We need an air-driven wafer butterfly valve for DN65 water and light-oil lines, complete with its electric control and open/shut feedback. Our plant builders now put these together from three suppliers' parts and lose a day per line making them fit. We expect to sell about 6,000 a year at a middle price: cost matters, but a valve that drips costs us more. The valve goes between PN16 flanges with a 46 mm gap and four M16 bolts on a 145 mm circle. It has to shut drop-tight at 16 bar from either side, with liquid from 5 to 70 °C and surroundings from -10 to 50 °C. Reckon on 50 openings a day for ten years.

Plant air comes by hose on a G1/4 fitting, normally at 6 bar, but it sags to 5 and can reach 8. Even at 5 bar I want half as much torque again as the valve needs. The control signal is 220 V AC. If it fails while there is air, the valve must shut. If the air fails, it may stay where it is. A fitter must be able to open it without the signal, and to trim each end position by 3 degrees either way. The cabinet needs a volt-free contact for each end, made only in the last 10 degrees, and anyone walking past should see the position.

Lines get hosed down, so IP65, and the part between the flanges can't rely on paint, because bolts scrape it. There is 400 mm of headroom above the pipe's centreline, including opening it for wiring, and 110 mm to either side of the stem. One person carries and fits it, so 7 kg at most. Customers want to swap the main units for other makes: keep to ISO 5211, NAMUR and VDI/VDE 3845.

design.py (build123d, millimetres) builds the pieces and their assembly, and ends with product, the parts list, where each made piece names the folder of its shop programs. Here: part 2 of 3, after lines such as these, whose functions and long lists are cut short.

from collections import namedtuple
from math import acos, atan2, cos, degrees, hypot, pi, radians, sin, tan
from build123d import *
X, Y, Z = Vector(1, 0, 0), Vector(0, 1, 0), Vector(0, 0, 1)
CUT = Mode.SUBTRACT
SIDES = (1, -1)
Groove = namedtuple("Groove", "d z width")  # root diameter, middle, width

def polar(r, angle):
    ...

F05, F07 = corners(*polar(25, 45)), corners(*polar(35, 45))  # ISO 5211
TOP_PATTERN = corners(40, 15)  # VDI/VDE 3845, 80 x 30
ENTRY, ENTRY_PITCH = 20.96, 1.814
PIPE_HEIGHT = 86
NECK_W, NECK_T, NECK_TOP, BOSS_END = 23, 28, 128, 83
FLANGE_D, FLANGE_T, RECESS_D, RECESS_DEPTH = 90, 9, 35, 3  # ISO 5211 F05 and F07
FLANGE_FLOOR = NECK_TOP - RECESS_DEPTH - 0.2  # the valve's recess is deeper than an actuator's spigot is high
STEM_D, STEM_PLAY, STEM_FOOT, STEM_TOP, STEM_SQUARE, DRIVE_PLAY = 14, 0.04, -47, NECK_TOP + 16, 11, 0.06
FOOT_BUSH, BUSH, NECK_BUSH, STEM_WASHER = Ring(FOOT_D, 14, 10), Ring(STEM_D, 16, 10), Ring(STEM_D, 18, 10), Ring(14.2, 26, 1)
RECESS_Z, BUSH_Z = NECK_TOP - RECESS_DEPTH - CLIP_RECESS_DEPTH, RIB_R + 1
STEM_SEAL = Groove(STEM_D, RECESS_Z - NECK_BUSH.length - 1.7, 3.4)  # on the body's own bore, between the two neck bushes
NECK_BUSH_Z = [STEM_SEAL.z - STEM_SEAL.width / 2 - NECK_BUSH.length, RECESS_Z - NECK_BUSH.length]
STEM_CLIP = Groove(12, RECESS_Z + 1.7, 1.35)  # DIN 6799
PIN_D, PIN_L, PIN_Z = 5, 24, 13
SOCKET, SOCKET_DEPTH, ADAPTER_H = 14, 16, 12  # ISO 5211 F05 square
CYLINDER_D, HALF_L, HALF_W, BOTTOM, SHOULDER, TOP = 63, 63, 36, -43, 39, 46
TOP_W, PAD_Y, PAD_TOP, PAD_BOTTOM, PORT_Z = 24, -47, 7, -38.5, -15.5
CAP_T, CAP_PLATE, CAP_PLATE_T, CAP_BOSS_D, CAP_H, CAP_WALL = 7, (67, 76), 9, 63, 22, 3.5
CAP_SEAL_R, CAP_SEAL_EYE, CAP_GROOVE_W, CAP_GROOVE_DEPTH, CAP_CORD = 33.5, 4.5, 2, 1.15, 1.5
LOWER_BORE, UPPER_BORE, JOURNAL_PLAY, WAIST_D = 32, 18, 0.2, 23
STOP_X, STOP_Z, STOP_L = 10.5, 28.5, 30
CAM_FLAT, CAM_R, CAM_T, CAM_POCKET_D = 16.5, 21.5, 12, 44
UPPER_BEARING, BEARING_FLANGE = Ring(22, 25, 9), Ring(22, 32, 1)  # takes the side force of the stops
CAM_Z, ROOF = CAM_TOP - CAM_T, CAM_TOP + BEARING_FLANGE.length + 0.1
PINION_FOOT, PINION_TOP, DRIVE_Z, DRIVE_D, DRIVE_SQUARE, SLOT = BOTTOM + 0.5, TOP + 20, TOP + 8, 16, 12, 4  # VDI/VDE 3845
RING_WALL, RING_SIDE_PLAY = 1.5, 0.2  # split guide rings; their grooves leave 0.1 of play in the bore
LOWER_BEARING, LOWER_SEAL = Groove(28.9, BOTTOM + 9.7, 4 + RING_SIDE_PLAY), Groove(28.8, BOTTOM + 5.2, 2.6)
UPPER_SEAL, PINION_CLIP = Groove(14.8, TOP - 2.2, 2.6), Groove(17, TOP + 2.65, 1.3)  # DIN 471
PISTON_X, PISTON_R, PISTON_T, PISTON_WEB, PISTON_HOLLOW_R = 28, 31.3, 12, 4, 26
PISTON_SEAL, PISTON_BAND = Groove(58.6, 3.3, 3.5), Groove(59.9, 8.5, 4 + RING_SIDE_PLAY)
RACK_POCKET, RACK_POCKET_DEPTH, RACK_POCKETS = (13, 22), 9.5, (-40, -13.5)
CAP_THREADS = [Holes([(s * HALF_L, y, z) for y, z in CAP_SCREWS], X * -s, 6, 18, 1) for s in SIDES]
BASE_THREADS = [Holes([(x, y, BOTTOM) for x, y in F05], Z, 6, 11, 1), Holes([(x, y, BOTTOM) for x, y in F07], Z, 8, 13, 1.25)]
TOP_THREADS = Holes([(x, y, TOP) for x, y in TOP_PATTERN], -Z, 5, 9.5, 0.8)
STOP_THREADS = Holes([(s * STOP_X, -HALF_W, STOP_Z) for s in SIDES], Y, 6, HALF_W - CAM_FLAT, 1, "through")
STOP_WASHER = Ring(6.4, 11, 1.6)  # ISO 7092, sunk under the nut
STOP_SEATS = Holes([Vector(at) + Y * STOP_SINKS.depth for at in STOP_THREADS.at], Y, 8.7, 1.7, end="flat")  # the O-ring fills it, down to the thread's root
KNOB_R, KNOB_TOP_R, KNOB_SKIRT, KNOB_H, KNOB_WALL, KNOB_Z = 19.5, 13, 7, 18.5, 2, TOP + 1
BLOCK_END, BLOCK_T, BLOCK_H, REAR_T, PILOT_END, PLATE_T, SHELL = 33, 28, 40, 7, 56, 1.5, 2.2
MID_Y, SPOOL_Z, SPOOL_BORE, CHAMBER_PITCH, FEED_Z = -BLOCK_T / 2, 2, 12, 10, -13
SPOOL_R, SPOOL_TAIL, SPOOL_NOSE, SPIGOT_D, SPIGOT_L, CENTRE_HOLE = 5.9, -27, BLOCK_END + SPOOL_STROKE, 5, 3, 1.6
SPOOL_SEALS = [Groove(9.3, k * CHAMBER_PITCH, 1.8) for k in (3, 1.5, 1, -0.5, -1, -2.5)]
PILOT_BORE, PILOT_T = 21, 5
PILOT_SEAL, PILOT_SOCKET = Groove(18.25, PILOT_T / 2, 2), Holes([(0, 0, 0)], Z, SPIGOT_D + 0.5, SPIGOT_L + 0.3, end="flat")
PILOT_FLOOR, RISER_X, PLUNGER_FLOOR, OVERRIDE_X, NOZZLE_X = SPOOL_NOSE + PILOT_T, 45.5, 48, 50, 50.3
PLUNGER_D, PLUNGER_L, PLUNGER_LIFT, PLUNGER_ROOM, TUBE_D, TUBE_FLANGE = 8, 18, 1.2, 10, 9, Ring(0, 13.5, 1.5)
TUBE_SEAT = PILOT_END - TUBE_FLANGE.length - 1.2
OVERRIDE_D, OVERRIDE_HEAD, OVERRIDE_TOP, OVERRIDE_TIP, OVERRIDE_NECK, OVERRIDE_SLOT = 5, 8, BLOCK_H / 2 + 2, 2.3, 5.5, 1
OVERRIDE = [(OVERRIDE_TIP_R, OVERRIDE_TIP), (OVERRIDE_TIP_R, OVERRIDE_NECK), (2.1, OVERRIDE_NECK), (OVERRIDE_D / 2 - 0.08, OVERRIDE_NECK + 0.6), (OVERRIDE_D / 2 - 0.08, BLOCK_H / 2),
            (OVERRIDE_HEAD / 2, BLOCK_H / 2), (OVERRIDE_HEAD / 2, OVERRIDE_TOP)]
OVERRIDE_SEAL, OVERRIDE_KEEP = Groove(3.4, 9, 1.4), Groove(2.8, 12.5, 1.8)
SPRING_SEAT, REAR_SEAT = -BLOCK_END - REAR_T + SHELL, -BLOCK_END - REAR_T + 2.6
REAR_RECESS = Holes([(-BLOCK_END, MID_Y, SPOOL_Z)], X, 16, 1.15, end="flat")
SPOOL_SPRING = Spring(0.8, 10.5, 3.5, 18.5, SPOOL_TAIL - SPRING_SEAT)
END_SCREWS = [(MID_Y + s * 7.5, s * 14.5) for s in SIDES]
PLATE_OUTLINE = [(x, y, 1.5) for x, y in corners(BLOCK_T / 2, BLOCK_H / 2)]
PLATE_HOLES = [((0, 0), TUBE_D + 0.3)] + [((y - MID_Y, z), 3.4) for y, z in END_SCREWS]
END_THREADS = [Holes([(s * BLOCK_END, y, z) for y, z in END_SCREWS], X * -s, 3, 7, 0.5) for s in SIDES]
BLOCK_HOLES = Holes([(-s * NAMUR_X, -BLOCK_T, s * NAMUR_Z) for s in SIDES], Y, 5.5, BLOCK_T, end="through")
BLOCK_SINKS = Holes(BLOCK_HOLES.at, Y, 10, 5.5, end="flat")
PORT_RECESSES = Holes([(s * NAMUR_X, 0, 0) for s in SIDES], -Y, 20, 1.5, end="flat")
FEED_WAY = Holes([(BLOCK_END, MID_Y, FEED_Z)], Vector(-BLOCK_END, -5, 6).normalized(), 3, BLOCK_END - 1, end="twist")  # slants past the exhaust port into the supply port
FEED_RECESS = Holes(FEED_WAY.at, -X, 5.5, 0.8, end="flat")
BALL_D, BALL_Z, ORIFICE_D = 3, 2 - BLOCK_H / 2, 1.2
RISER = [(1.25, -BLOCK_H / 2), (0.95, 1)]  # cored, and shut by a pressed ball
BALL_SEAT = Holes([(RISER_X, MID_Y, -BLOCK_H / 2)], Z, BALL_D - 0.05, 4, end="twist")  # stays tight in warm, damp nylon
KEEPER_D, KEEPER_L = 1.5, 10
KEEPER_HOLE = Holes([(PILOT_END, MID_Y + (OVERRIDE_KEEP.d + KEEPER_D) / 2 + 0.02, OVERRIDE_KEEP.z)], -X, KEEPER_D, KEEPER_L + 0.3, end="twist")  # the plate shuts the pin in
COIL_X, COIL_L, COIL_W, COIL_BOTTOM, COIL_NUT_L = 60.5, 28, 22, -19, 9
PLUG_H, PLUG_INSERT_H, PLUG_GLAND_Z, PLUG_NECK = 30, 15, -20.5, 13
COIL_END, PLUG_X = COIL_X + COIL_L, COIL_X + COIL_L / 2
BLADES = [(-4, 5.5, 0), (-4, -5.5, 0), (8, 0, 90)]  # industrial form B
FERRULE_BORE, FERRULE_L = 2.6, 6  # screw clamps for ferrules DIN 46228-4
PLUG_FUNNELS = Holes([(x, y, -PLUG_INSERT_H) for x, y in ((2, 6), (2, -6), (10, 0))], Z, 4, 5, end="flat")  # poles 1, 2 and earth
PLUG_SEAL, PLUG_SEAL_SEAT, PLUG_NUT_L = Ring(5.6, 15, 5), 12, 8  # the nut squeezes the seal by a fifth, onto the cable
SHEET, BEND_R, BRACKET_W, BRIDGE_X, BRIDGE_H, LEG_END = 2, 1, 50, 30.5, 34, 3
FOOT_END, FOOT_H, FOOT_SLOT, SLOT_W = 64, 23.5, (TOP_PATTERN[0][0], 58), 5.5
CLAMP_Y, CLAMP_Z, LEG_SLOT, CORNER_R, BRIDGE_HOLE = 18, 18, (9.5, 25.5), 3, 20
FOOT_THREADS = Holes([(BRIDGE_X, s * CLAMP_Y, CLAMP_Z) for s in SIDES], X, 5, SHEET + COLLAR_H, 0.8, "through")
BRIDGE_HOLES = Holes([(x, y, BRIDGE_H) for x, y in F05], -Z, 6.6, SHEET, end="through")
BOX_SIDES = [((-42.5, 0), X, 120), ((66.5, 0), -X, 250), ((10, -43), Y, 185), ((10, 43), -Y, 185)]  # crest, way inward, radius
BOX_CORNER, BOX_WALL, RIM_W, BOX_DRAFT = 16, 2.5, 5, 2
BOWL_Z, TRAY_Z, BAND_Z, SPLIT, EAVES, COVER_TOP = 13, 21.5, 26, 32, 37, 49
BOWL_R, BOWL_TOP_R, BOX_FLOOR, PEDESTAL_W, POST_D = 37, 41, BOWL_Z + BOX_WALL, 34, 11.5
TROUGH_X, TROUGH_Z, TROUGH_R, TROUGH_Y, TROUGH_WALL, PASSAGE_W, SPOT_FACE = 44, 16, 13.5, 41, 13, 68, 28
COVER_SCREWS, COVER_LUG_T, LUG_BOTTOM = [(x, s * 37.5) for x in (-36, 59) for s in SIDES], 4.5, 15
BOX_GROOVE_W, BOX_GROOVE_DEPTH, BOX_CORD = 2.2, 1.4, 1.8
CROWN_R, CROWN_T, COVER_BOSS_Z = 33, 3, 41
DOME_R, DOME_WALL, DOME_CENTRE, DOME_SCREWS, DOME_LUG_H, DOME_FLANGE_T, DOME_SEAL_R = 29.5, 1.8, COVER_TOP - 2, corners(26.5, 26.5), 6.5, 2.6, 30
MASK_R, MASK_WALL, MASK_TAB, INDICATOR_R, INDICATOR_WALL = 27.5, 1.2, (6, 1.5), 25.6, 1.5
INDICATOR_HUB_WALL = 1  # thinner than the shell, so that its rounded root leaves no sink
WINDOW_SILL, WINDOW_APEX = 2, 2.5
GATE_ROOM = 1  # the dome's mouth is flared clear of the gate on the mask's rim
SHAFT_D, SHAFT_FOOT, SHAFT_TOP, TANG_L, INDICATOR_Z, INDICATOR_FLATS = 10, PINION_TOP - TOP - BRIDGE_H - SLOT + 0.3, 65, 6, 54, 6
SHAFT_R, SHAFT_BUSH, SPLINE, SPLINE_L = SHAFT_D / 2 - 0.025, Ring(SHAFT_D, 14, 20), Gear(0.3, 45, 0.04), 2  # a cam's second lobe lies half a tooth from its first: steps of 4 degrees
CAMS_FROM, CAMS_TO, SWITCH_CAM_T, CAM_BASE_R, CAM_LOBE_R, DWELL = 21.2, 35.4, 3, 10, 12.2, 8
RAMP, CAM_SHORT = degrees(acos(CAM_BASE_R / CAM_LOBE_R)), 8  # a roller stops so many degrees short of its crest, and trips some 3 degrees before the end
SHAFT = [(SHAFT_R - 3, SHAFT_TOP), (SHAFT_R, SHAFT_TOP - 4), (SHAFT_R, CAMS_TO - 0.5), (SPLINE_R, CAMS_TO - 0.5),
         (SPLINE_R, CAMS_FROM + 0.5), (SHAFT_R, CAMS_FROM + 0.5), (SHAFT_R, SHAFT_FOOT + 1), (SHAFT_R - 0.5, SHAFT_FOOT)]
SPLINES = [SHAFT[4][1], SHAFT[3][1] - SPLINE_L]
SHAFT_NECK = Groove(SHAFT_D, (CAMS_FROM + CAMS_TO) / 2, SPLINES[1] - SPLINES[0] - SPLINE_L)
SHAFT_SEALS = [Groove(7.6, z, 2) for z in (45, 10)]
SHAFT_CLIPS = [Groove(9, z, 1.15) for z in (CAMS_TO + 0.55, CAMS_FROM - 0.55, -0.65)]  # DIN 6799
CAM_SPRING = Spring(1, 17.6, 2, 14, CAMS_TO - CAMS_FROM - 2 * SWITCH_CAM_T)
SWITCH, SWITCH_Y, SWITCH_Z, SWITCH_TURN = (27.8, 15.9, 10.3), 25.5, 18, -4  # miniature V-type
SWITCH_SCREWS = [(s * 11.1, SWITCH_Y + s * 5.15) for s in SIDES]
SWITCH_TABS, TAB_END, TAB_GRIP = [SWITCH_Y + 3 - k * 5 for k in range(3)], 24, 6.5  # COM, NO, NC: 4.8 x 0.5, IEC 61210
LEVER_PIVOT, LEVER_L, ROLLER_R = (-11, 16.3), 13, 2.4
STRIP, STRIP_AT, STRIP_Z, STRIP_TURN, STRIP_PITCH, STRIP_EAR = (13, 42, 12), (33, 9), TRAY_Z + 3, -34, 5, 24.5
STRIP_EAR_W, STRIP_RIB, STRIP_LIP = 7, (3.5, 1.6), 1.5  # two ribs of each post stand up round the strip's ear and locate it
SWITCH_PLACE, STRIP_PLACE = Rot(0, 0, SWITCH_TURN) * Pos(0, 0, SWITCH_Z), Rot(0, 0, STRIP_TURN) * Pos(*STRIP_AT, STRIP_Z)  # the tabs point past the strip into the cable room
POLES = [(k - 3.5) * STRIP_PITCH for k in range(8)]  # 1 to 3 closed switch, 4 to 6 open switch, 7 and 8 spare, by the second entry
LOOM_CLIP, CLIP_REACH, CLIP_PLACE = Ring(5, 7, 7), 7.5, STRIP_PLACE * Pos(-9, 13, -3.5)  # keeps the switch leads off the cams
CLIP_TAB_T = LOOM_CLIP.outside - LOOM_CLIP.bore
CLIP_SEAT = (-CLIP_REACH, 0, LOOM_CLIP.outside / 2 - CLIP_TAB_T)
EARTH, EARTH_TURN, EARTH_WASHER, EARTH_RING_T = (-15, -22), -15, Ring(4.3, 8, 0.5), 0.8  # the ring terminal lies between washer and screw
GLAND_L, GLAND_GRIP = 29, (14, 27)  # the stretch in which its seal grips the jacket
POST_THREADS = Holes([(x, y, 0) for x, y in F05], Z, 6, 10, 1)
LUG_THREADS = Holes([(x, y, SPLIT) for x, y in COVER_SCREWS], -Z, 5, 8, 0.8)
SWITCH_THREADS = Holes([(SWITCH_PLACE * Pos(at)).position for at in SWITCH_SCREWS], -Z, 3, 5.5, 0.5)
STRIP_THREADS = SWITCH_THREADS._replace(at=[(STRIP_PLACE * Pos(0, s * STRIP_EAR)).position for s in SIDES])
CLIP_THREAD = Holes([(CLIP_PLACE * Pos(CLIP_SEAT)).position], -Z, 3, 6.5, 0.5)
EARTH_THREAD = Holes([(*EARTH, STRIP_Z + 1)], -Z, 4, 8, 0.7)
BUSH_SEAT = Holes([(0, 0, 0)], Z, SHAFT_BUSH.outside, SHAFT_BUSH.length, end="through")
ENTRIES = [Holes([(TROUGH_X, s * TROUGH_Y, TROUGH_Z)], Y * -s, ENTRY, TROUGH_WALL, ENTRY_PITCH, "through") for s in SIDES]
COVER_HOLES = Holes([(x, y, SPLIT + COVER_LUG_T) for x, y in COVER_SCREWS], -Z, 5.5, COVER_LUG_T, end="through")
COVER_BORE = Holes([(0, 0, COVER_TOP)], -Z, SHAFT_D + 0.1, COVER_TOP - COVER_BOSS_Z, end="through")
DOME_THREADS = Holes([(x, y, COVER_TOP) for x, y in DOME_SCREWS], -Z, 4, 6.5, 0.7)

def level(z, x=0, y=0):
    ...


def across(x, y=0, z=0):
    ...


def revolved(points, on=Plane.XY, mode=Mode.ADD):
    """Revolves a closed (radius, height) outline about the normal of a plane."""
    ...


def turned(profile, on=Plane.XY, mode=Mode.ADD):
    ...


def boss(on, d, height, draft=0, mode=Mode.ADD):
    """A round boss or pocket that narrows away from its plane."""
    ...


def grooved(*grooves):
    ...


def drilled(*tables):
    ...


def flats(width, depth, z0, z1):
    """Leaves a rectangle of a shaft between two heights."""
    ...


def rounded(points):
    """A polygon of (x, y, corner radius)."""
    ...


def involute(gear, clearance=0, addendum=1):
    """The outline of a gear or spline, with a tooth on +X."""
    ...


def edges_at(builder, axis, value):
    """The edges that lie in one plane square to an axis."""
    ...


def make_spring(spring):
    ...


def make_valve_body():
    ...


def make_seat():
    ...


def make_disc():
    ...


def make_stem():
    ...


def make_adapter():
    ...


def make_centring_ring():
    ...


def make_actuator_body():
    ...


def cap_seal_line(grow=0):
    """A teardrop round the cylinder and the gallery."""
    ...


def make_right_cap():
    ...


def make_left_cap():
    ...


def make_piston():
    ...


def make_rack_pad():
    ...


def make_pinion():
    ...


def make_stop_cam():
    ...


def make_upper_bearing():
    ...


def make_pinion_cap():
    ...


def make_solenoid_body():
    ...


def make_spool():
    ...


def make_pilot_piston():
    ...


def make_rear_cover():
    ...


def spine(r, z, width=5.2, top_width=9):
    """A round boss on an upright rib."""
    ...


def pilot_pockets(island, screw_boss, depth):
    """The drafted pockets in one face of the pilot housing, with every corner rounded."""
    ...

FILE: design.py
def pilot_moulding():
    with BuildPart() as part:
        with BuildSketch(across(BLOCK_END, MID_Y)):
            RectangleRounded(BLOCK_T, BLOCK_H, 1.5)
        extrude(amount=PILOT_END - BLOCK_END, taper=0.6)
        piston_side = pilot_pockets(spine(PILOT_BORE / 2 + 1.8, SPOOL_Z, 5.8, SHELL), 3.2, PILOT_FLOOR - BLOCK_END)
        coil_side = pilot_pockets(spine(TUBE_FLANGE.outside / 2 + 1.6, 0), 3.5, PILOT_END - PILOT_FLOOR - SHELL)
        add([across(BLOCK_END) * piston_side, across(PILOT_END) * coil_side.mirror(Plane.XY)], mode=CUT)
        boss(across(BLOCK_END, MID_Y, SPOOL_Z), PILOT_BORE, PILOT_FLOOR - BLOCK_END, 0.55, CUT)
        boss(across(BLOCK_END, MID_Y, SPOOL_Z), PILOT_BORE + 1.2, 1.2, 30, CUT)  # leads the O-ring past the vent
        boss(across(BLOCK_END, MID_Y, FEED_Z), FEED_WAY.d - 0.2, RISER_X - BLOCK_END, 0.6, CUT)
        turned(RISER, level(0, RISER_X, MID_Y), CUT)
        boss(across(NOZZLE_X, MID_Y), ORIFICE_D, RISER_X - NOZZLE_X, 0.6, CUT)
        turned([(1.2, NOZZLE_X), (2, PLUNGER_FLOOR), (PLUNGER_ROOM / 2 - 0.1, PLUNGER_FLOOR), (PLUNGER_ROOM / 2, TUBE_SEAT),
                (TUBE_FLANGE.outside / 2 + 0.05, TUBE_SEAT), (TUBE_FLANGE.outside / 2 + 0.1, PILOT_END)], across(0, MID_Y), CUT)
        boss(across(PILOT_FLOOR, MID_Y - 3.8), 1.5, PLUNGER_FLOOR - PILOT_FLOOR, mode=CUT)
        for y, z in END_SCREWS:
            boss(across(BLOCK_END, y, z), 3.8, PILOT_END - BLOCK_END, 0.6, CUT)
        turned([(1.8, OVERRIDE_TIP), (1.8, OVERRIDE_NECK - 0.2), (OVERRIDE_D / 2 - 0.03, OVERRIDE_NECK - 0.2), (OVERRIDE_D / 2 + 0.11, BLOCK_H / 2)], level(0, OVERRIDE_X, MID_Y), CUT)
        with Locations((BLOCK_END, -BLOCK_T, 0)):  # vent behind the pilot piston
            Box(1.2, BLOCK_T, 4, mode=CUT)
    return part.part


def make_pilot_housing():
    with BuildPart() as part:
        add(pilot_moulding())
        drilled(KEEPER_HOLE, BALL_SEAT)
    return part.part


def make_tube_plate():
    with BuildPart() as part:
        with BuildSketch():
            add(rounded(PLATE_OUTLINE))
            for at, d in PLATE_HOLES:
                with Locations(at):
                    Circle(d / 2, mode=CUT)
        extrude(amount=PLATE_T)
    return part.part


def make_override():
    with BuildPart() as part:
        turned(OVERRIDE)
        grooved(OVERRIDE_SEAL)
        r = OVERRIDE_KEEP.d / 2
        with BuildSketch(level(OVERRIDE_KEEP.z)):  # two flats meet the keeper pin, a quarter turn apart
            Circle(OVERRIDE_D)
            add(rounded([(-r, r, r), (-r, -OVERRIDE_HEAD, 0), (OVERRIDE_HEAD, -OVERRIDE_HEAD, 0), (OVERRIDE_HEAD, r, 0)]), mode=CUT)
        extrude(amount=OVERRIDE_KEEP.width / 2, both=True, mode=CUT)
        Box(OVERRIDE_D, OVERRIDE_D, OVERRIDE_NECK, align=(Align.MIN, Align.CENTER, Align.MIN), mode=CUT)  # the half-round tip lifts the plunger
        with Locations((0, 0, OVERRIDE_TOP)):
            Box(OVERRIDE_SLOT, 2 * OVERRIDE_HEAD, 2 * OVERRIDE_SLOT, mode=CUT)
    return part.part


# Bracket

def make_bridge():
    with BuildPart() as part:
        half = [(BRIDGE_X - SHEET, BRIDGE_H - SHEET, BEND_R), (BRIDGE_X - SHEET, LEG_END, 0), (BRIDGE_X, LEG_END, 0), (BRIDGE_X, BRIDGE_H, BEND_R + SHEET)]
        with BuildSketch(Plane.XZ):
            add(rounded(half + [(-x, z, r) for x, z, r in half[::-1]]))
        extrude(amount=BRACKET_W / 2, both=True)
        fillet(edges_at(part, Z, LEG_END).filter_by(Axis.X), CORNER_R)
        with BuildSketch(Plane.YZ), Locations(*[(s * CLAMP_Y, sum(LEG_SLOT) / 2) for s in SIDES]):
            SlotCenterToCenter(LEG_SLOT[1] - LEG_SLOT[0], SLOT_W, rotation=90)
        extrude(amount=BRIDGE_X, both=True, mode=CUT)
        boss(level(BRIDGE_H), BRIDGE_HOLE, -SHEET, mode=CUT)
        drilled(BRIDGE_HOLES)
    return part.part


def make_foot():
    with BuildPart() as part:
        with BuildSketch(Plane.XZ):
            add(rounded([(BRIDGE_X, 0, BEND_R + SHEET), (FOOT_END, 0, 0), (FOOT_END, SHEET, 0), (BRIDGE_X + SHEET, SHEET, BEND_R), (BRIDGE_X + SHEET, FOOT_H, 0), (BRIDGE_X, FOOT_H, 0)]))
        extrude(amount=BRACKET_W / 2, both=True)
        fillet(edges_at(part, Z, FOOT_H).filter_by(Axis.X) + edges_at(part, X, FOOT_END).filter_by(Axis.Z), CORNER_R)
        with BuildSketch(), Locations(*[(sum(FOOT_SLOT) / 2, y) for _, y in TOP_PATTERN[::2]]):
            SlotCenterToCenter(FOOT_SLOT[1] - FOOT_SLOT[0], SLOT_W)
        extrude(amount=SHEET, mode=CUT)
        for at in FOOT_THREADS.at:
            boss(across(*at), FOOT_THREADS.d + SHEET, FOOT_THREADS.depth)
        drilled(FOOT_THREADS)
    return part.part


# Switch box

def box_plan(inset=0):
    with BuildSketch() as shape:
        Circle(4 * BOWL_R)
        for crest, inward, r in BOX_SIDES:
            with Locations(Plane(Vector(crest) + inward * r, inward, Z)):
                Circle(r - inset, mode=Mode.INTERSECT)
        fillet(shape.vertices(), BOX_CORNER - inset)
    return shape.face()


def box_tier(inset, z0, z1, draft=BOX_DRAFT, mode=Mode.ADD):
    """The box's outline, narrowing from one height to another."""
    tier = extrude(box_plan(inset), abs(z1 - z0), taper=draft, mode=Mode.PRIVATE)
    add(Pos(0, 0, z0) * Rot(180 * (z1 < z0), 0, 0) * tier, mode=mode)


def roof(inset, z0, r, z1, mode=Mode.ADD):
    """A smooth slope from the box's outline up to a circle."""
    eaves = box_plan(inset).outer_wire().order_edges()
    crown = [Edge.make_three_point_arc(*[(e @ t - e.arc_center).normalized() * r for t in (0, 0.5, 1)]) for e in eaves]
    loft([Pos(0, 0, z) * Face(Wire(edges)) for z, edges in ((z0, eaves), (z1, crown))], ruled=True, mode=mode)


def corner_lug(x, y, height, web):
    """A screw boss and its web, from the joint up or down."""
    with BuildPart() as lug:
        boss(level(SPLIT, x, y), POST_D + 0.5, height, 1.5)
        fillet(edges_at(lug, Z, SPLIT + height), 0.6)
        with BuildSketch(level(SPLIT, x, y)):
            Rectangle(POST_D, 7, rotation=degrees(atan2(-y, -x)), align=(Align.MIN, Align.CENTER))
        extrude(amount=web, taper=BOX_DRAFT)
    add(lug.part)


def trough(r):
    """The cable room between the two entries."""
    lean, end = tan(radians(1.5)), TROUGH_Y + 0.3
    with BuildPart() as room:
        with BuildSketch(Plane.XZ):
            add(rounded([(TROUGH_X + s * (r + (z - TROUGH_Z) * lean), z, corner) for s, z, corner in
                         ((1, TROUGH_Z - r, r - 0.3), (1, SPLIT, 0), (-1, SPLIT, 0), (-1, TROUGH_Z - r, r - 0.3))]))
        extrude(amount=2 * TROUGH_Y, both=True)
        with BuildSketch(Plane.YZ):
            Polygon((-end, 0), (end, 0), (end + SPLIT * lean, SPLIT), (-end - SPLIT * lean, SPLIT), align=None)
        extrude(amount=2 * TROUGH_X, mode=Mode.INTERSECT)
        fillet(room.edges().filter_by(lambda e: abs((e @ 0.5).Y) > TROUGH_Y and (e @ 0.5).Z < SPLIT - 1), 1.5)
    return room.part


def entry_boss():
    """Carries a cable entry's thread on inside the wall."""
    inner = TROUGH_Y - TROUGH_WALL
    with BuildPart() as part:
        with BuildSketch(Plane.XZ), Locations((TROUGH_X, TROUGH_Z)):
            Circle(TROUGH_R - 0.7)
        extrude(amount=1 - TROUGH_Y)
        with BuildSketch(Plane.YZ):
            Polygon((inner, 0), (TROUGH_Y, 0), (TROUGH_Y, SPLIT), (inner + SPLIT * tan(radians(BOX_DRAFT)), SPLIT), align=None)
        extrude(amount=2 * TROUGH_X, mode=Mode.INTERSECT)
    return part.part


def strip_post(side, foot):
    with BuildPart() as part:
        seat = Plane(STRIP_PLACE * Pos(0, side * STRIP_EAR))
        boss(seat, STRIP_EAR_W, foot - STRIP_Z, -BOX_DRAFT)
        with BuildSketch(seat.offset(STRIP_LIP)):
            with PolarLocations(STRIP_EAR_W / 2, 2, side * 90 - 45, 180):
                SlotOverall(*STRIP_RIB)
        extrude(amount=foot - STRIP_Z - STRIP_LIP, taper=-BOX_DRAFT)
        boss(seat, STRIP_EAR_W + 0.3, STRIP_LIP, -8, CUT)
    return part.part


def base_casting():
    with BuildPart() as part:
        box_tier(0, SPLIT, BAND_Z)
        box_tier(1, BAND_Z, TRAY_Z)
        fillet(edges_at(part, Z, TRAY_Z), 0.4)
        turned([(BOWL_R, BOWL_Z), (BOWL_TOP_R, TRAY_Z)])
        with BuildSketch(level(TRAY_Z, TROUGH_X / 2)):
            Rectangle(TROUGH_X, PASSAGE_W)
        extrude(amount=BOWL_Z - TRAY_Z, taper=BOX_DRAFT)
        fillet(edges_at(part, Z, BOWL_Z), 1.5)
        with BuildSketch(level(BOWL_Z)):
            Rectangle(PEDESTAL_W, PEDESTAL_W)
        extrude(amount=-BOWL_Z, taper=BOX_DRAFT)
        for x, y in F05:
            boss(level(BOWL_Z, x, y), POST_D, -BOWL_Z, BOX_DRAFT)
        boss(level(BOWL_Z, -PEDESTAL_W / 2), 6, -7, 3)
        revolved([(10, BOWL_Z), (9.3, 0), (14.7, 0), (14, BOWL_Z)], mode=CUT)
        fillet(edges_at(part, Z, BOWL_Z).filter_by(lambda e: hypot(*tuple(e @ 0.5)[:2]) < BOWL_R - 5), 1)
        add(trough(TROUGH_R))
        for x, y in COVER_SCREWS:
            corner_lug(x, y, (LUG_BOTTOM if x < 0 else TRAY_Z - 1) - SPLIT, TRAY_Z + 1 - SPLIT)
        with BuildPart(mode=CUT):  # the room inside
            add(trough(TROUGH_R - BOX_WALL))
            box_tier(RIM_W + 0.3, SPLIT, 0, 3, Mode.INTERSECT)
            add(strip_post(1, TROUGH_Z - TROUGH_R), mode=CUT)
        box_tier(RIM_W, SPLIT, TRAY_Z + BOX_WALL, 3, CUT)
        turned([(BOWL_R - 2, BOX_FLOOR), (BOWL_R - 0.7, SWITCH_Z + 0.5), (BOWL_R - 0.3, TRAY_Z + BOX_WALL)], mode=CUT)
        with BuildSketch(level(TRAY_Z + BOX_WALL, TROUGH_X / 2)):
            Rectangle(TROUGH_X, PASSAGE_W - 2 * BOX_WALL)
        extrude(amount=BOWL_Z - TRAY_Z, taper=3, mode=CUT)
        boss(level(BOX_FLOOR), SHAFT_BUSH.outside + 6, SHAFT_BUSH.length - BOX_FLOOR, 3)
        add([entry_boss(), entry_boss().mirror(Plane.XZ)])
        add([strip_post(s, BOX_FLOOR) for s in SIDES])
        boss(Plane(CLIP_THREAD.at[0]), LOOM_CLIP.length, BOX_FLOOR - CLIP_THREAD.at[0].Z, -3)
        for x, y, z in SWITCH_THREADS.at:
            boss(level(BOX_FLOOR, x, y), 6.3, z - BOX_FLOOR, 3)
            boss(level(BOWL_Z, x, y), 7, -3.5, 3)
        boss(level(BOX_FLOOR, *EARTH), 9, EARTH_THREAD.at[0][2] - BOX_FLOOR, 3)
        with BuildSketch(level(SPLIT)):
            add(box_plan((RIM_W - BOX_GROOVE_W) / 2))
            add(box_plan((RIM_W + BOX_GROOVE_W) / 2), mode=CUT)
        extrude(amount=-BOX_GROOVE_DEPTH, mode=CUT)
    return part.part


def make_box_base():
    with BuildPart() as part:
        add(base_casting())
        for entry in ENTRIES:
            boss(Plane(entry.at[0], z_dir=entry.way), SPOT_FACE, -POST_D, mode=CUT)
        drilled(POST_THREADS, LUG_THREADS, SWITCH_THREADS, STRIP_THREADS, CLIP_THREAD, EARTH_THREAD, BUSH_SEAT, *ENTRIES)
    return part.part


def cover_casting():
    with BuildPart() as part:
        box_tier(0, SPLIT, EAVES)
        fillet(edges_at(part, Z, EAVES), 0.5)
        roof(0.8, EAVES, CROWN_R, COVER_TOP)
        for x, y in COVER_SCREWS:
            corner_lug(x, y, COVER_LUG_T, COVER_LUG_T - 0.7)
            boss(level(SPLIT + COVER_LUG_T, x, y), POST_D - 1, COVER_TOP - SPLIT, -5, CUT)
        for x, y in DOME_SCREWS:
            boss(level(EAVES + 1, x, y), POST_D, COVER_TOP - EAVES - 1, BOX_DRAFT)
        box_tier(RIM_W - 0.5, SPLIT, EAVES - 1, 3, CUT)
        roof(RIM_W, EAVES - 1, CROWN_R - 1, COVER_TOP - CROWN_T, CUT)
        for x, y in DOME_SCREWS:
            boss(level(COVER_TOP, x, y), 8.5, -DOME_THREADS.depth - 3, 3)
        boss(level(COVER_TOP), SHAFT_D + 6, COVER_BOSS_Z - COVER_TOP, 3)
        fillet(edges_at(part, Z, COVER_TOP - CROWN_T).sort_by_distance((0, 0, COVER_TOP))[0], 1.5)
        boss(level(COVER_BOSS_Z), COVER_BORE.d + 1.2, 1.2, 30, CUT)  # lead-in for the shaft's seal
        with BuildSketch(level(COVER_TOP)):
            Circle(DOME_SEAL_R + BOX_GROOVE_W / 2)
            Circle(DOME_SEAL_R - BOX_GROOVE_W / 2, mode=CUT)
        extrude(amount=-BOX_GROOVE_DEPTH, mode=CUT)
        extrude(mask_tabs(0.2), -MASK_TAB[1], mode=CUT)
    return part.part


def make_box_cover():
    with BuildPart() as part:
        add(cover_casting())
        drilled(COVER_HOLES, COVER_BORE, DOME_THREADS)
    return part.part


def cupola(r, z=COVER_TOP, mode=Mode.ADD):
    """The part of a sphere about the dome's centre that lies above z."""
    with BuildSketch(Plane.XZ) as half:
        with Locations((0, DOME_CENTRE)):
            Circle(r)
        with Locations((0, z)):
            Rectangle(2 * r, 2 * r, align=Align.MIN, mode=Mode.INTERSECT)
    revolve(half.sketch, Axis.Z, mode=mode)

def mask_tabs(play=0):
    with BuildSketch(level(COVER_TOP)) as tabs:
        Circle(MASK_R - 0.1 + play)
        Circle(MASK_R - MASK_WALL - play, mode=CUT)
        Rectangle(MASK_TAB[0] + play, 3 * MASK_R, mode=Mode.INTERSECT)
    return tabs.sketch


def make_dome():
    with BuildPart() as part:
        cupola(DOME_R)
        boss(level(COVER_TOP), 2 * CROWN_R - 1, DOME_FLANGE_T, 2)
        for x, y in DOME_SCREWS:
            boss(level(COVER_TOP, x, y), POST_D, DOME_LUG_H, 2)
            with BuildSketch(Plane((x, y, COVER_TOP), (-x, -y, 0), Z)), GridLocations(0, 6, 1, 2):  # two webs tie each lug to the dome
                Rectangle(POST_D + 1, DOME_WALL, align=(Align.MIN, Align.CENTER))
            extrude(amount=DOME_LUG_H, taper=1)
            turned([(2.25, 0), (2.25, DOME_FLANGE_T), (3.8, DOME_FLANGE_T), (3.9, DOME_LUG_H)], level(COVER_TOP, x, y), CUT)
        cupola(DOME_R - DOME_WALL, mode=CUT)
        boss(level(COVER_TOP), 2 * (MASK_R + GATE_ROOM), DOME_FLANGE_T, 25, CUT)
    return part.part


def make_mask():
    with BuildPart() as part:
        cupola(MASK_R)
        cupola(MASK_R - MASK_WALL, mode=CUT)
        with BuildSketch(level(COVER_TOP + WINDOW_SILL)), PolarLocations(WINDOW_APEX, 2):  # two opposite quarters are open
            Polygon((0, 0), (DOME_R, -DOME_R - WINDOW_APEX), (DOME_R, DOME_R + WINDOW_APEX), align=None)
        extrude(amount=DOME_R, taper=-1, mode=CUT)
        extrude(mask_tabs(), 0.2 - MASK_TAB[1])
    return part.part


def make_indicator():
    """Two quarters show closed and two, printed yellow, open. It slips off the shaft's two flats, and stays in the dome when the cover is lifted."""
    slot = Vector(SHAFT_D + 0.3, INDICATOR_FLATS + 0.3)
    with BuildPart() as part:
        cupola(INDICATOR_R, COVER_TOP + 0.8)
        cupola(INDICATOR_R - INDICATOR_WALL, mode=CUT)
        with BuildPart() as hub:
            with BuildSketch(level(INDICATOR_Z)):
                RectangleRounded(slot.X + 2 * INDICATOR_HUB_WALL, slot.Y + 2 * INDICATOR_HUB_WALL, 1 + INDICATOR_HUB_WALL)
            extrude(amount=INDICATOR_R, taper=-0.6)
            with BuildSketch(level(INDICATOR_Z)):
                RectangleRounded(slot.X, slot.Y, 1)
            extrude(amount=INDICATOR_R, taper=0.55, mode=CUT)
            chamfer(hub.faces().sort_by(Axis.Z)[0].inner_wires()[0].edges(), INDICATOR_HUB_WALL / 2)
            cupola(INDICATOR_R - INDICATOR_WALL / 2, mode=Mode.INTERSECT)
        fillet(part.edges(Select.NEW), INDICATOR_HUB_WALL / 2)
    return part.part


def make_box_shaft():
    with BuildPart() as part:
        turned(SHAFT)
        grooved(*SHAFT_SEALS, *SHAFT_CLIPS, SHAFT_NECK._replace(width=SHAFT_NECK.width + 2 * SPLINE_L))
        with BuildSketch(*map(level, SPLINES)):
            add(involute(SPLINE))
        extrude(amount=SPLINE_L)
        flats(DRIVE_D, SLOT - DRIVE_PLAY, SHAFT_FOOT, SHAFT_FOOT + TANG_L)  # VDI/VDE 3845 tang
        flats(DRIVE_D, INDICATOR_FLATS, INDICATOR_Z, SHAFT_TOP)
    return part.part


def make_switch_cam():
    """It is set by pushing it off its spline against the spring, and turning either lobe to the roller."""
    with BuildPart() as part:
        with BuildSketch():
            with BuildLine():
                lobes = [CenterArc((0, 0), CAM_LOBE_R, at - DWELL, 2 * DWELL) for at in (0, 180)]
                heels = [CenterArc((0, 0), CAM_BASE_R, at + DWELL + RAMP, 180 - 2 * (DWELL + RAMP)) for at in (0, 180)]
                for k in (0, 1):
                    Line(lobes[k] @ 1, heels[k] @ 0)
                    Line(heels[k - 1] @ 1, lobes[k] @ 0)
            make_face()
            add(involute(SPLINE, 0.03), mode=CUT)
        extrude(amount=SWITCH_CAM_T)
        boss(level(SWITCH_CAM_T), 2 * CAM_BASE_R, 1.2, 2)  # the spring's cup
        boss(level(SWITCH_CAM_T), CAM_SPRING.outer + 0.2, 1.2, -2, CUT)
    return part.part


# Bought parts

def tube(bore, outside, length):
    with BuildPart() as part:
        boss(Plane.XY, outside, length)
        boss(Plane.XY, bore, length, mode=CUT)
    return part.part


def o_ring(bore, cord):
    return Torus((bore + cord) / 2, cord / 2)


def laid_o_ring(shape, cord):
    path = shape.outer_wire()
    with BuildPart() as part:
        with BuildSketch(Plane(path @ 0, z_dir=path % 0)):
            Circle(cord / 2)
        sweep(path=path)
    return part.part


def split_ring(bore, outside, length, gap):
    with BuildPart() as part:
        add(tube(bore, outside, length))
        Box(outside, gap, length, align=(Align.MIN, Align.CENTER, Align.MIN), mode=CUT)
    return part.part


def guide_ring(groove):
    width = groove.width - RING_SIDE_PLAY
    return Pos(0, 0, groove.z - width / 2) * split_ring(groove.d, groove.d + 2 * RING_WALL, width, 1)


def bush(bore, outside, length):
    with BuildPart() as part:
        turned([(outside / 2 - 0.3, 0), (outside / 2, 1.2), (outside / 2, length)])
        boss(Plane.XY, bore, length, mode=CUT)
    return part.part


def screw(kind, d, length):
    head, height = {"socket": {4: (7, 4), 5: (8.5, 5), 6: (10, 6)}, "hexagon": {5: (8, 3.5), 6: (10, 4)}, "pan": {3: (5.6, 2.4), 4: (8, 3.1)}}[kind][d]
    with BuildPart() as part:
        if kind == "hexagon":
            add(hexagon(head, height))
        else:
            boss(Plane.XY, head, height)
            fillet(edges_at(part, Z, height), height / 2 if kind == "pan" else 0.5)
            with BuildSketch(level(height)):
                if kind == "pan":
                    Rectangle(d, d / 4)
                    Rectangle(d / 4, d)
                else:
                    RegularPolygon((d - 1) / 2, 6, major_radius=False)
            extrude(amount=-0.55 * height, mode=CUT)
        boss(Plane.XY, d, -length)
    return part.part


def hexagon(across_flats, height, bore=0):
    with BuildPart() as part:
        with BuildSketch():
            RegularPolygon(across_flats / 2, 6, major_radius=False)
            if bore:
                Circle(bore / 2, mode=CUT)
        extrude(amount=height)
        turned([(across_flats / 2 - 0.1, 0), (across_flats / 2 + height * 0.8, height / 2), (across_flats / 2 - 0.1, height)], mode=Mode.INTERSECT)
    return part.part


def dowel(d, length):
    with BuildPart() as part:
        boss(Plane.XY, d, length)
        chamfer(part.edges().filter_by(GeomType.CIRCLE), d / 10)
    return part.part


def fluted(d, z, height, count, flute_d, depth):
    with BuildSketch(level(z)) as grip:
        Circle(d / 2)
        with PolarLocations(d / 2 + flute_d / 2 - depth, count):
            Circle(flute_d / 2, mode=CUT)
    extrude(grip.sketch, height)


def core_tube():
    with BuildPart() as part:
        start = PILOT_END - TUBE_FLANGE.length
        turned([(TUBE_FLANGE.outside / 2, start), (TUBE_FLANGE.outside / 2, PILOT_END), (TUBE_D / 2, PILOT_END), (TUBE_D / 2, COIL_END - 1), (4, COIL_END - 1), (4, COIL_END + COIL_NUT_L - 1)])
        boss(level(start), PLUNGER_D + 0.1, NOZZLE_X + PLUNGER_L + PLUNGER_LIFT - start, mode=CUT)
    return part.part


def blades(mode):
    with BuildSketch() as shape, Locations(*[Pos(x, y) * Rot(0, 0, a) for x, y, a in BLADES]):
        Rectangle(6.3, 0.8)
    extrude(shape.sketch, -9, mode=mode)


def coil():
    """Origin in the middle of its plug face."""
    with BuildPart() as part:
        with BuildSketch(Plane.YZ):
            add(rounded([(COIL_W / 2, 0, 1), (COIL_W / 2, COIL_W / 2 - COIL_BOTTOM, 4), (-COIL_W / 2, COIL_W / 2 - COIL_BOTTOM, 4), (-COIL_W / 2, 0, 1)]))
        extrude(amount=COIL_L / 2, both=True)
        hub = across(PILOT_END + PLATE_T - PLUG_X, 0, -COIL_BOTTOM)
        boss(hub, 18, COIL_L)
        boss(hub, TUBE_D + 0.1, 2 * COIL_L, mode=CUT)
        boss(Plane.XY, 3, 7, mode=CUT)
        blades(Mode.ADD)
    return part.part


def plug_shell():
    with BuildPart() as part:
        with BuildSketch():
            RectangleRounded(COIL_L, COIL_W, 2)
        extrude(amount=-PLUG_H)
        neck = across(-COIL_L / 2 - PLUG_NECK, 0, PLUG_GLAND_Z)
        boss(neck, 18.5, PLUG_NECK + 1)
        boss(neck, PLUG_SEAL.outside, PLUG_SEAL_SEAT, mode=CUT)
        boss(neck, 10, PLUG_NECK + 2, mode=CUT)
        with BuildSketch():
            RectangleRounded(COIL_L - 3, COIL_W - 3, 1)
            Circle(3, mode=CUT)
        extrude(amount=1.5 - PLUG_H, mode=CUT)
        boss(Plane.XY, 6, -PLUG_INSERT_H, mode=CUT)
        boss(Plane.XY, 3.2, -PLUG_H, mode=CUT)
    return part.part


def plug_insert():
    with BuildPart() as part:
        with BuildSketch():
            RectangleRounded(COIL_L - 3, COIL_W - 3, 1)
            Circle(1.6, mode=CUT)
        extrude(amount=-PLUG_INSERT_H)
        blades(CUT)
        drilled(PLUG_FUNNELS, PLUG_FUNNELS._replace(d=FERRULE_BORE, depth=PLUG_FUNNELS.depth + FERRULE_L))
    return part.part


def plug_nut():
    with BuildPart() as part:
        boss(level(-1), PLUG_SEAL.outside, PLUG_NUT_L + 1)
        fluted(19, -PLUG_NUT_L, PLUG_NUT_L - 1, 6, 10, 1.6)
        boss(level(-PLUG_NUT_L), 9, 2 * PLUG_NUT_L, mode=CUT)
    return part.part


def coil_nut():
    with BuildPart() as part:
        boss(Plane.XY, 17, 3)
        fluted(21, 3, COIL_NUT_L - 3, 8, 7, 1.3)
        boss(Plane.XY, 8, COIL_NUT_L, mode=CUT)
    return part.part


def gland():
    with BuildPart() as part:
        boss(level(4), 24, GLAND_L - 4)
        fillet(edges_at(part, Z, GLAND_L), 5)
        with BuildPart():
            fluted(27, 6, 13, 48, 0.9, 0.45)
            add(Pos(0, 0, 6) * hexagon(25.5, 13), mode=Mode.INTERSECT)
        grooved(Groove(ENTRY, 5, 2))
        add(hexagon(24, 4))
        boss(Plane.XY, ENTRY, -9)
        turned([(6, -9), (6, GLAND_GRIP[0]), *[(4, z) for z in GLAND_GRIP], (6.5, GLAND_GRIP[1]), (6.5, GLAND_L)], mode=CUT)
    return part.part


def blanking_plug():
    with BuildPart() as part:
        add(hexagon(24, 4))
        boss(Plane.XY, ENTRY, -9)
    return part.part


def switch():
    with BuildPart() as part:
        with BuildSketch():
            with Locations((0, SWITCH_Y)):
                RectangleRounded(*SWITCH[:2], 2.5)
            with Locations(*SWITCH_SCREWS):
                Circle(1.55, mode=CUT)
            with Locations(LEVER_PIVOT):
                Circle(2)
        extrude(amount=SWITCH[2] / 2, both=True)
        with Locations(LEVER_PIVOT):
            Cylinder(2.1, 5, mode=CUT)
            Cylinder(0.5, 5)
        with Locations(*[(TAB_END, y) for y in SWITCH_TABS]):
            Box(TAB_END - SWITCH[0] / 2 + 1, 0.5, 4.8, align=(Align.MAX, Align.CENTER, Align.CENTER))
    return part.part


def switch_lever():
    with BuildPart() as part:
        with BuildSketch():
            Rectangle(LEVER_L, 0.6, align=(Align.MIN, Align.CENTER))
            Circle(1.1)
            Circle(0.55, mode=CUT)
            with Locations((LEVER_L, 0)):
                Circle(ROLLER_R)
        extrude(amount=2.4, both=True)
    return part.part


def terminal_strip():
    with BuildPart() as part:
        with BuildSketch():
            SlotCenterToCenter(2 * STRIP_EAR, STRIP_EAR_W, rotation=90)
            with GridLocations(0, 2 * STRIP_EAR, 1, 2):
                Circle(1.7, mode=CUT)
        extrude(amount=3.5)
        Box(*STRIP, align=(Align.CENTER, Align.CENTER, Align.MIN))
        for y in POLES:
            boss(level(STRIP[2], 0, y), 3.6, -2, mode=CUT)
            for s in SIDES:
                boss(across(s * STRIP[0] / 2, y, STRIP[2] / 2), FERRULE_BORE, -s * FERRULE_L, mode=CUT)
    return part.part


def loom_clip():
    """A P-clip; origin in the middle of its loop, which hangs below the tab."""
    with BuildPart() as part:
        Cylinder(LOOM_CLIP.outside / 2, LOOM_CLIP.length, rotation=(90, 0, 0))
        with BuildSketch(Plane(CLIP_SEAT)):
            Circle(LOOM_CLIP.length / 2)
            Rectangle(CLIP_REACH, LOOM_CLIP.length, align=(Align.MIN, Align.CENTER))
            Circle(1.7, mode=CUT)
        extrude(amount=CLIP_TAB_T)
        Cylinder(LOOM_CLIP.bore / 2, LOOM_CLIP.length, rotation=(90, 0, 0), mode=CUT)
    return part.part


def lever_pose(cam_r):
    """The lever's heading, and its roller's bearing from the shaft, when it rides on that radius."""
    reach, r, bearing = hypot(*LEVER_PIVOT), cam_r + ROLLER_R, degrees(atan2(*LEVER_PIVOT[::-1]))
    angle = lambda a, b, opposite: degrees(acos((a * a + b * b - opposite * opposite) / (2 * a * b)))
    return bearing - 180 + angle(reach, LEVER_L, r), bearing - angle(reach, r, LEVER_L)


def lever_on_flank(lobe):
    """The lever's heading when its roller stands on the flank behind a lobe at that bearing."""
    normal = lobe - DWELL - RAMP
    return normal - degrees(acos((CAM_BASE_R + ROLLER_R - Vector(LEVER_PIVOT).dot(Vector(polar(1, normal)))) / LEVER_L))


def cam_setting(bearing):
    """The tooth of the spline that brings one of a cam's lobes nearest to a bearing."""
    return min((k * 360 / SPLINE.teeth for k in range(SPLINE.teeth)), key=lambda angle: abs(sin(radians(angle - bearing))))


def heads(holes, lift=0):
    """Places for screws or washers over a table of holes."""
    return [Plane(Vector(at) - holes.way * lift, z_dir=-holes.way).location for at in holes.at]


if __name__ == "__main__":
    AXIS_HEIGHT = PIPE_HEIGHT + NECK_TOP - BOTTOM
    valve, drive, bracket, box = (Pos(0, 0, z) for z in (PIPE_HEIGHT, AXIS_HEIGHT, AXIS_HEIGHT + TOP, AXIS_HEIGHT + TOP + BRIDGE_H))
    pad = drive * Pos(0, PAD_Y, PORT_Z)
    spool_axis, coil_axis = (pad * across(0, MID_Y, z).location for z in (SPOOL_Z, 0))
    plug, override = pad * Pos(PLUG_X, MID_Y, COIL_BOTTOM), pad * Pos(OVERRIDE_X, MID_Y)
    plug_neck, entry = plug * across(-COIL_L / 2 - PLUG_NECK, 0, PLUG_GLAND_Z).location, box * heads(ENTRIES[1])[0]
    pistons = [drive * Plane((s * PISTON_X, 0, 0), Y * -s, X * s).location for s in SIDES]
    switches = [box * SWITCH_PLACE * Pos(0, 0, (k + 0.5) * SWITCH[2]) for k in (0, 1)]
    (pressed, bearing), (released, _) = lever_pose(CAM_LOBE_R), lever_pose(CAM_BASE_R)
    cams = [cam_setting(SWITCH_TURN + bearing + s * (DWELL + CAM_SHORT) - end) for s, end in zip(SIDES, (0, 90))]
    levers = [lever_on_flank(cams[0] % 180 - SWITCH_TURN), released]
    up = lambda z: Pos(0, 0, z)
    piston, rack_pad, foot, switch_cam = make_piston(), make_rack_pad(), make_foot(), make_switch_cam()
    washer5, washer6, lock5, lock6 = tube(5.3, 10, 1), tube(6.4, 12, 1.6), split_ring(5.1, 9.2, 1.2, 0.8), split_ring(6.1, 11.8, 1.6, 1)

    assembly = Compound(children=[
        valve * make_valve_body(),  # Valve body-1
        valve * make_seat(),  # Seat-1
        valve * make_disc(),  # Disc-1
        valve * make_stem(),  # Stem-1
        valve * Pos(0, PIN_L / 2, PIN_Z) * Rot(90, 0, 0) * dowel(PIN_D, PIN_L),  # Disc pin-1
        valve * up(-BUSH_Z - FOOT_BUSH.length) * bush(*FOOT_BUSH),  # Foot bush-1
        valve * up(BUSH_Z) * bush(*BUSH),  # Stem bush-1
        *[valve * up(z) * bush(*NECK_BUSH) for z in NECK_BUSH_Z],  # Neck bush
        valve * up(STEM_SEAL.z) * o_ring(STEM_SEAL.d - 0.5, 2.5),  # Stem O-ring-1
        valve * up(RECESS_Z) * tube(*STEM_WASHER),  # Stem washer-1
        valve * up(STEM_CLIP.z - 0.65) * split_ring(12, 23, 1.3, 10),  # Stem clip-1
        valve * up(STEM_TOP - ADAPTER_H) * make_adapter(),  # Square adapter-1
        valve * up(FLANGE_FLOOR) * make_centring_ring(),  # Centring ring-1
        *[drive * at * washer6 for at in heads(BASE_THREADS[0], FLANGE_T)],  # Flange washer
        *[drive * at * screw("hexagon", 6, 20) for at in heads(BASE_THREADS[0], FLANGE_T + 1.6)],  # Flange screw

        drive * make_actuator_body(),  # Actuator body-1
        drive * Pos(HALF_L, 0) * make_right_cap(),  # Right cap-1
        drive * Pos(-HALF_L, 0) * make_left_cap(),  # Left cap-1
        *[drive * across(s * (HALF_L + CAP_GROOVE_DEPTH / 2)).location * laid_o_ring(cap_seal_line(), CAP_CORD) for s in SIDES],  # Cap seal
        *[drive * at * screw("socket", 6, 25) for end in CAP_THREADS for at in heads(end, CAP_PLATE_T)],  # Cap screw
        *[at * piston for at in pistons],  # Piston
        *[at * up(RACK_POCKETS[0]) * rack_pad for at in pistons],  # Rack pad
        *[at * up(PISTON_SEAL.z) * o_ring(PISTON_SEAL.d, 2.65) for at in pistons],  # Piston O-ring
        *[at * guide_ring(PISTON_BAND) for at in pistons],  # Piston band
        drive * make_pinion(),  # Pinion-1
        drive * up(CAM_Z) * make_stop_cam(),  # Stop cam-1
        drive * guide_ring(LOWER_BEARING),  # Lower bearing-1
        drive * up(ROOF - BEARING_FLANGE.length) * make_upper_bearing(),  # Upper bearing-1
        drive * up(LOWER_SEAL.z) * o_ring(LOWER_SEAL.d, 2),  # Lower O-ring-1
        drive * up(UPPER_SEAL.z) * o_ring(UPPER_SEAL.d, 2),  # Upper O-ring-1
        drive * up(TOP) * tube(UPPER_BORE, 28, 1),  # Pinion washer-1
        drive * up(TOP + 1) * tube(UPPER_BORE, 25, 1),  # Thrust washer-1
        drive * up(PINION_CLIP.z - 0.6) * split_ring(PINION_CLIP.d, 22, 1.2, 3),  # Pinion circlip-1
        drive * up(KNOB_Z) * make_pinion_cap(),  # Pinion cap-1
        *[drive * at * o_ring(4.8, 2) for at in heads(STOP_SEATS, -STOP_SEATS.depth / 2)],  # Stop O-ring
        *[drive * at * tube(*STOP_WASHER) for at in heads(STOP_SEATS)],  # Stop washer
        *[drive * at * hexagon(10, 5.2, 6) for at in heads(STOP_SEATS, STOP_WASHER.length)],  # Stop nut
        *[drive * at * screw("hexagon", 6, STOP_L) for at in heads(STOP_THREADS, CAM_FLAT + STOP_L - HALF_W)],  # Stop screw

        pad * make_solenoid_body(),  # Solenoid body-1
        *[pad * at * o_ring(16, 2) for at in heads(PORT_RECESSES, -PORT_RECESSES.depth / 2)],  # Port O-ring
        *[pad * at * screw("socket", 5, 30) for at in heads(BLOCK_HOLES, -BLOCK_SINKS.depth)],  # Solenoid screw
        spool_axis * make_spool(),  # Spool-1
        *[spool_axis * up(g.z) * o_ring(g.d, 1.5) for g in SPOOL_SEALS],  # Spool O-ring
        spool_axis * up(SPRING_SEAT) * make_spring(SPOOL_SPRING),  # Spool spring-1
        spool_axis * up(SPOOL_NOSE) * make_pilot_piston(),  # Pilot piston-1
        spool_axis * up(SPOOL_NOSE + PILOT_SEAL.z) * o_ring(PILOT_SEAL.d, 1.5),  # Pilot O-ring-1
        pad * heads(REAR_RECESS, -REAR_RECESS.depth / 2)[0] * o_ring(13, 1.5),  # Rear O-ring-1
        pad * make_rear_cover(),  # Rear cover-1
        *[pad * at * screw("pan", 3, 10) for at in heads(END_THREADS[1], -REAR_SEAT - BLOCK_END)],  # Rear screw
        pad * make_pilot_housing(),  # Pilot housing-1
        pad * heads(FEED_RECESS, -FEED_RECESS.depth / 2)[0] * o_ring(3.5, 1),  # Feed O-ring-1
        pad * Pos(RISER_X, MID_Y, BALL_Z) * Sphere(BALL_D / 2),  # Riser plug-1
        override * make_override(),  # Override-1
        override * up(OVERRIDE_SEAL.z) * o_ring(OVERRIDE_SEAL.d, 1),  # Override O-ring-1
        pad * heads(KEEPER_HOLE, -KEEPER_HOLE.depth)[0] * dowel(KEEPER_HOLE.d, KEEPER_L),  # Keeper pin-1
        coil_axis * up(TUBE_SEAT + 0.6) * o_ring(10.5, 1.5),  # Tube O-ring-1
        coil_axis * core_tube(),  # Core tube-1
        coil_axis * up(NOZZLE_X + PLUNGER_L / 2) * Cylinder(PLUNGER_D / 2, PLUNGER_L),  # Plunger-1
        coil_axis * up(PILOT_END) * make_tube_plate(),  # Tube plate-1
        *[pad * at * screw("pan", 3, 30) for at in heads(END_THREADS[0], PILOT_END + PLATE_T - BLOCK_END)],  # Pilot screw
        plug * coil(),  # Coil-1
        coil_axis * up(COIL_END) * coil_nut(),  # Coil nut-1
        plug * plug_shell(),  # Plug shell-1
        plug * plug_insert(),  # Plug insert-1
        plug_neck * up(PLUG_SEAL_SEAT - PLUG_SEAL.length) * tube(*PLUG_SEAL),  # Plug seal-1
        plug_neck * plug_nut(),  # Plug nut-1
        plug * up(-PLUG_H) * Rot(180, 0, 0) * screw("pan", 3, 35),  # Plug screw-1

        bracket * make_bridge(),  # Bracket bridge-1
        *[bracket * Rot(0, 0, a) * foot for a in (0, 180)],  # Bracket foot
        *[drive * at * washer5 for at in heads(TOP_THREADS, SHEET)[::2]],  # Foot washer
        *[drive * at * lock5 for at in heads(TOP_THREADS, SHEET + 1)[::2]],  # Foot lock washer
        *[drive * at * screw("hexagon", 5, 12) for at in heads(TOP_THREADS, SHEET + 2.2)[::2]],  # Foot screw
        *[bracket * Rot(0, 0, a) * at * washer5 for a in (0, 180) for at in heads(FOOT_THREADS, SHEET)],  # Leg washer
        *[bracket * Rot(0, 0, a) * at * lock5 for a in (0, 180) for at in heads(FOOT_THREADS, SHEET + 1)],  # Leg lock washer
        *[bracket * Rot(0, 0, a) * at * screw("hexagon", 5, 10) for a in (0, 180) for at in heads(FOOT_THREADS, SHEET + 2.2)],  # Leg screw
        *[box * at * lock6 for at in heads(POST_THREADS, SHEET)],  # Box washer
        *[box * at * screw("hexagon", 6, 12) for at in heads(POST_THREADS, SHEET + 1.6)],  # Box screw

        box * make_box_base(),  # Box base-1
        box * tube(*SHAFT_BUSH),  # Shaft bush-1
        box * make_box_shaft(),  # Box shaft-1
        *[box * up(g.z) * o_ring(g.d, 1.5) for g in SHAFT_SEALS],  # Shaft O-ring
        *[box * up(g.z - 0.55) * split_ring(g.d, 18.5, 1.1, 7.6) for g in SHAFT_CLIPS],  # Shaft clip
        *[box * up(z) * Rot(0, 0, a) * Rot(over, 0, 0) * switch_cam for z, a, over in zip((CAMS_FROM, CAMS_TO), cams, (0, 180))],  # Switch cam
        box * up(CAMS_FROM + SWITCH_CAM_T) * make_spring(CAM_SPRING),  # Cam spring-1
        *[at * switch() for at in switches],  # Limit switch
        *[at * Pos(LEVER_PIVOT) * Rot(0, 0, a) * switch_lever() for at, a in zip(switches, levers)],  # Switch lever
        *[box * at * screw("pan", 3, 25) for at in heads(SWITCH_THREADS, 2 * SWITCH[2])],  # Switch screw
        box * STRIP_PLACE * terminal_strip(),  # Terminal strip-1
        *[box * at * screw("pan", 3, 8) for at in heads(STRIP_THREADS, 3.5)],  # Strip screw
        box * CLIP_PLACE * loom_clip(),  # Loom clip-1
        box * heads(CLIP_THREAD, CLIP_TAB_T)[0] * tube(3.2, 7, 0.5),  # Clip washer-1
        box * heads(CLIP_THREAD, CLIP_TAB_T + 0.5)[0] * screw("pan", 3, 8),  # Clip screw-1
        box * heads(EARTH_THREAD)[0] * tube(*EARTH_WASHER),  # Earth washer-1
        box * heads(EARTH_THREAD, EARTH_WASHER.length + EARTH_RING_T)[0] * screw("pan", 4, 8),  # Earth screw-1
        entry * gland(),  # Cable gland-1
        box * heads(ENTRIES[0])[0] * blanking_plug(),  # Blanking plug-1
        box * up(SPLIT - BOX_GROOVE_DEPTH / 2) * laid_o_ring(box_plan(RIM_W / 2), BOX_CORD),  # Cover seal-1
        box * make_box_cover(),  # Box cover-1
        *[box * at * washer5 for at in heads(LUG_THREADS, COVER_LUG_T)],  # Cover washer
        *[box * at * screw("hexagon", 5, 12) for at in heads(LUG_THREADS, COVER_LUG_T + 1)],  # Cover screw
        box * make_indicator(),  # Indicator-1
        box * make_mask(),  # Window mask-1
        box * up(COVER_TOP - BOX_GROOVE_DEPTH / 2) * o_ring(2 * DOME_SEAL_R - BOX_CORD, BOX_CORD),  # Dome O-ring-1
        box * make_dome(),  # Dome-1
        *[box * at * screw("socket", 4, 8) for at in heads(DOME_THREADS, DOME_FLANGE_T)],  # Dome screw
    ])

    def made(material, finish, *names):
        return {name: {"folder": name.lower().replace(" ", "_"), "material": material, "finish": finish} for name in names}

    def bought(material, finish, items):
        return {name: {"bought": what, "material": material, "finish": finish} for name, what in items.items()}

    def thread(male, d, pitch, z0, z1):
        return {"threads": [{"male": male, "d": d, "pitch": pitch, "from": [0, 0, z0], "to": [0, 0, z1]}]}

    def copies(name, last, first=1):
        return [f"{name}-{k}" for k in range(first, last + 1)]

    def put(names, way=None, travel=40):
        return {"put": [names] if isinstance(names, str) else names, **({} if way is None else {"from": way, "travel": travel})}

    STEEL, BLACK, RED = "stainless steel", "black plastic", "#d8232a"
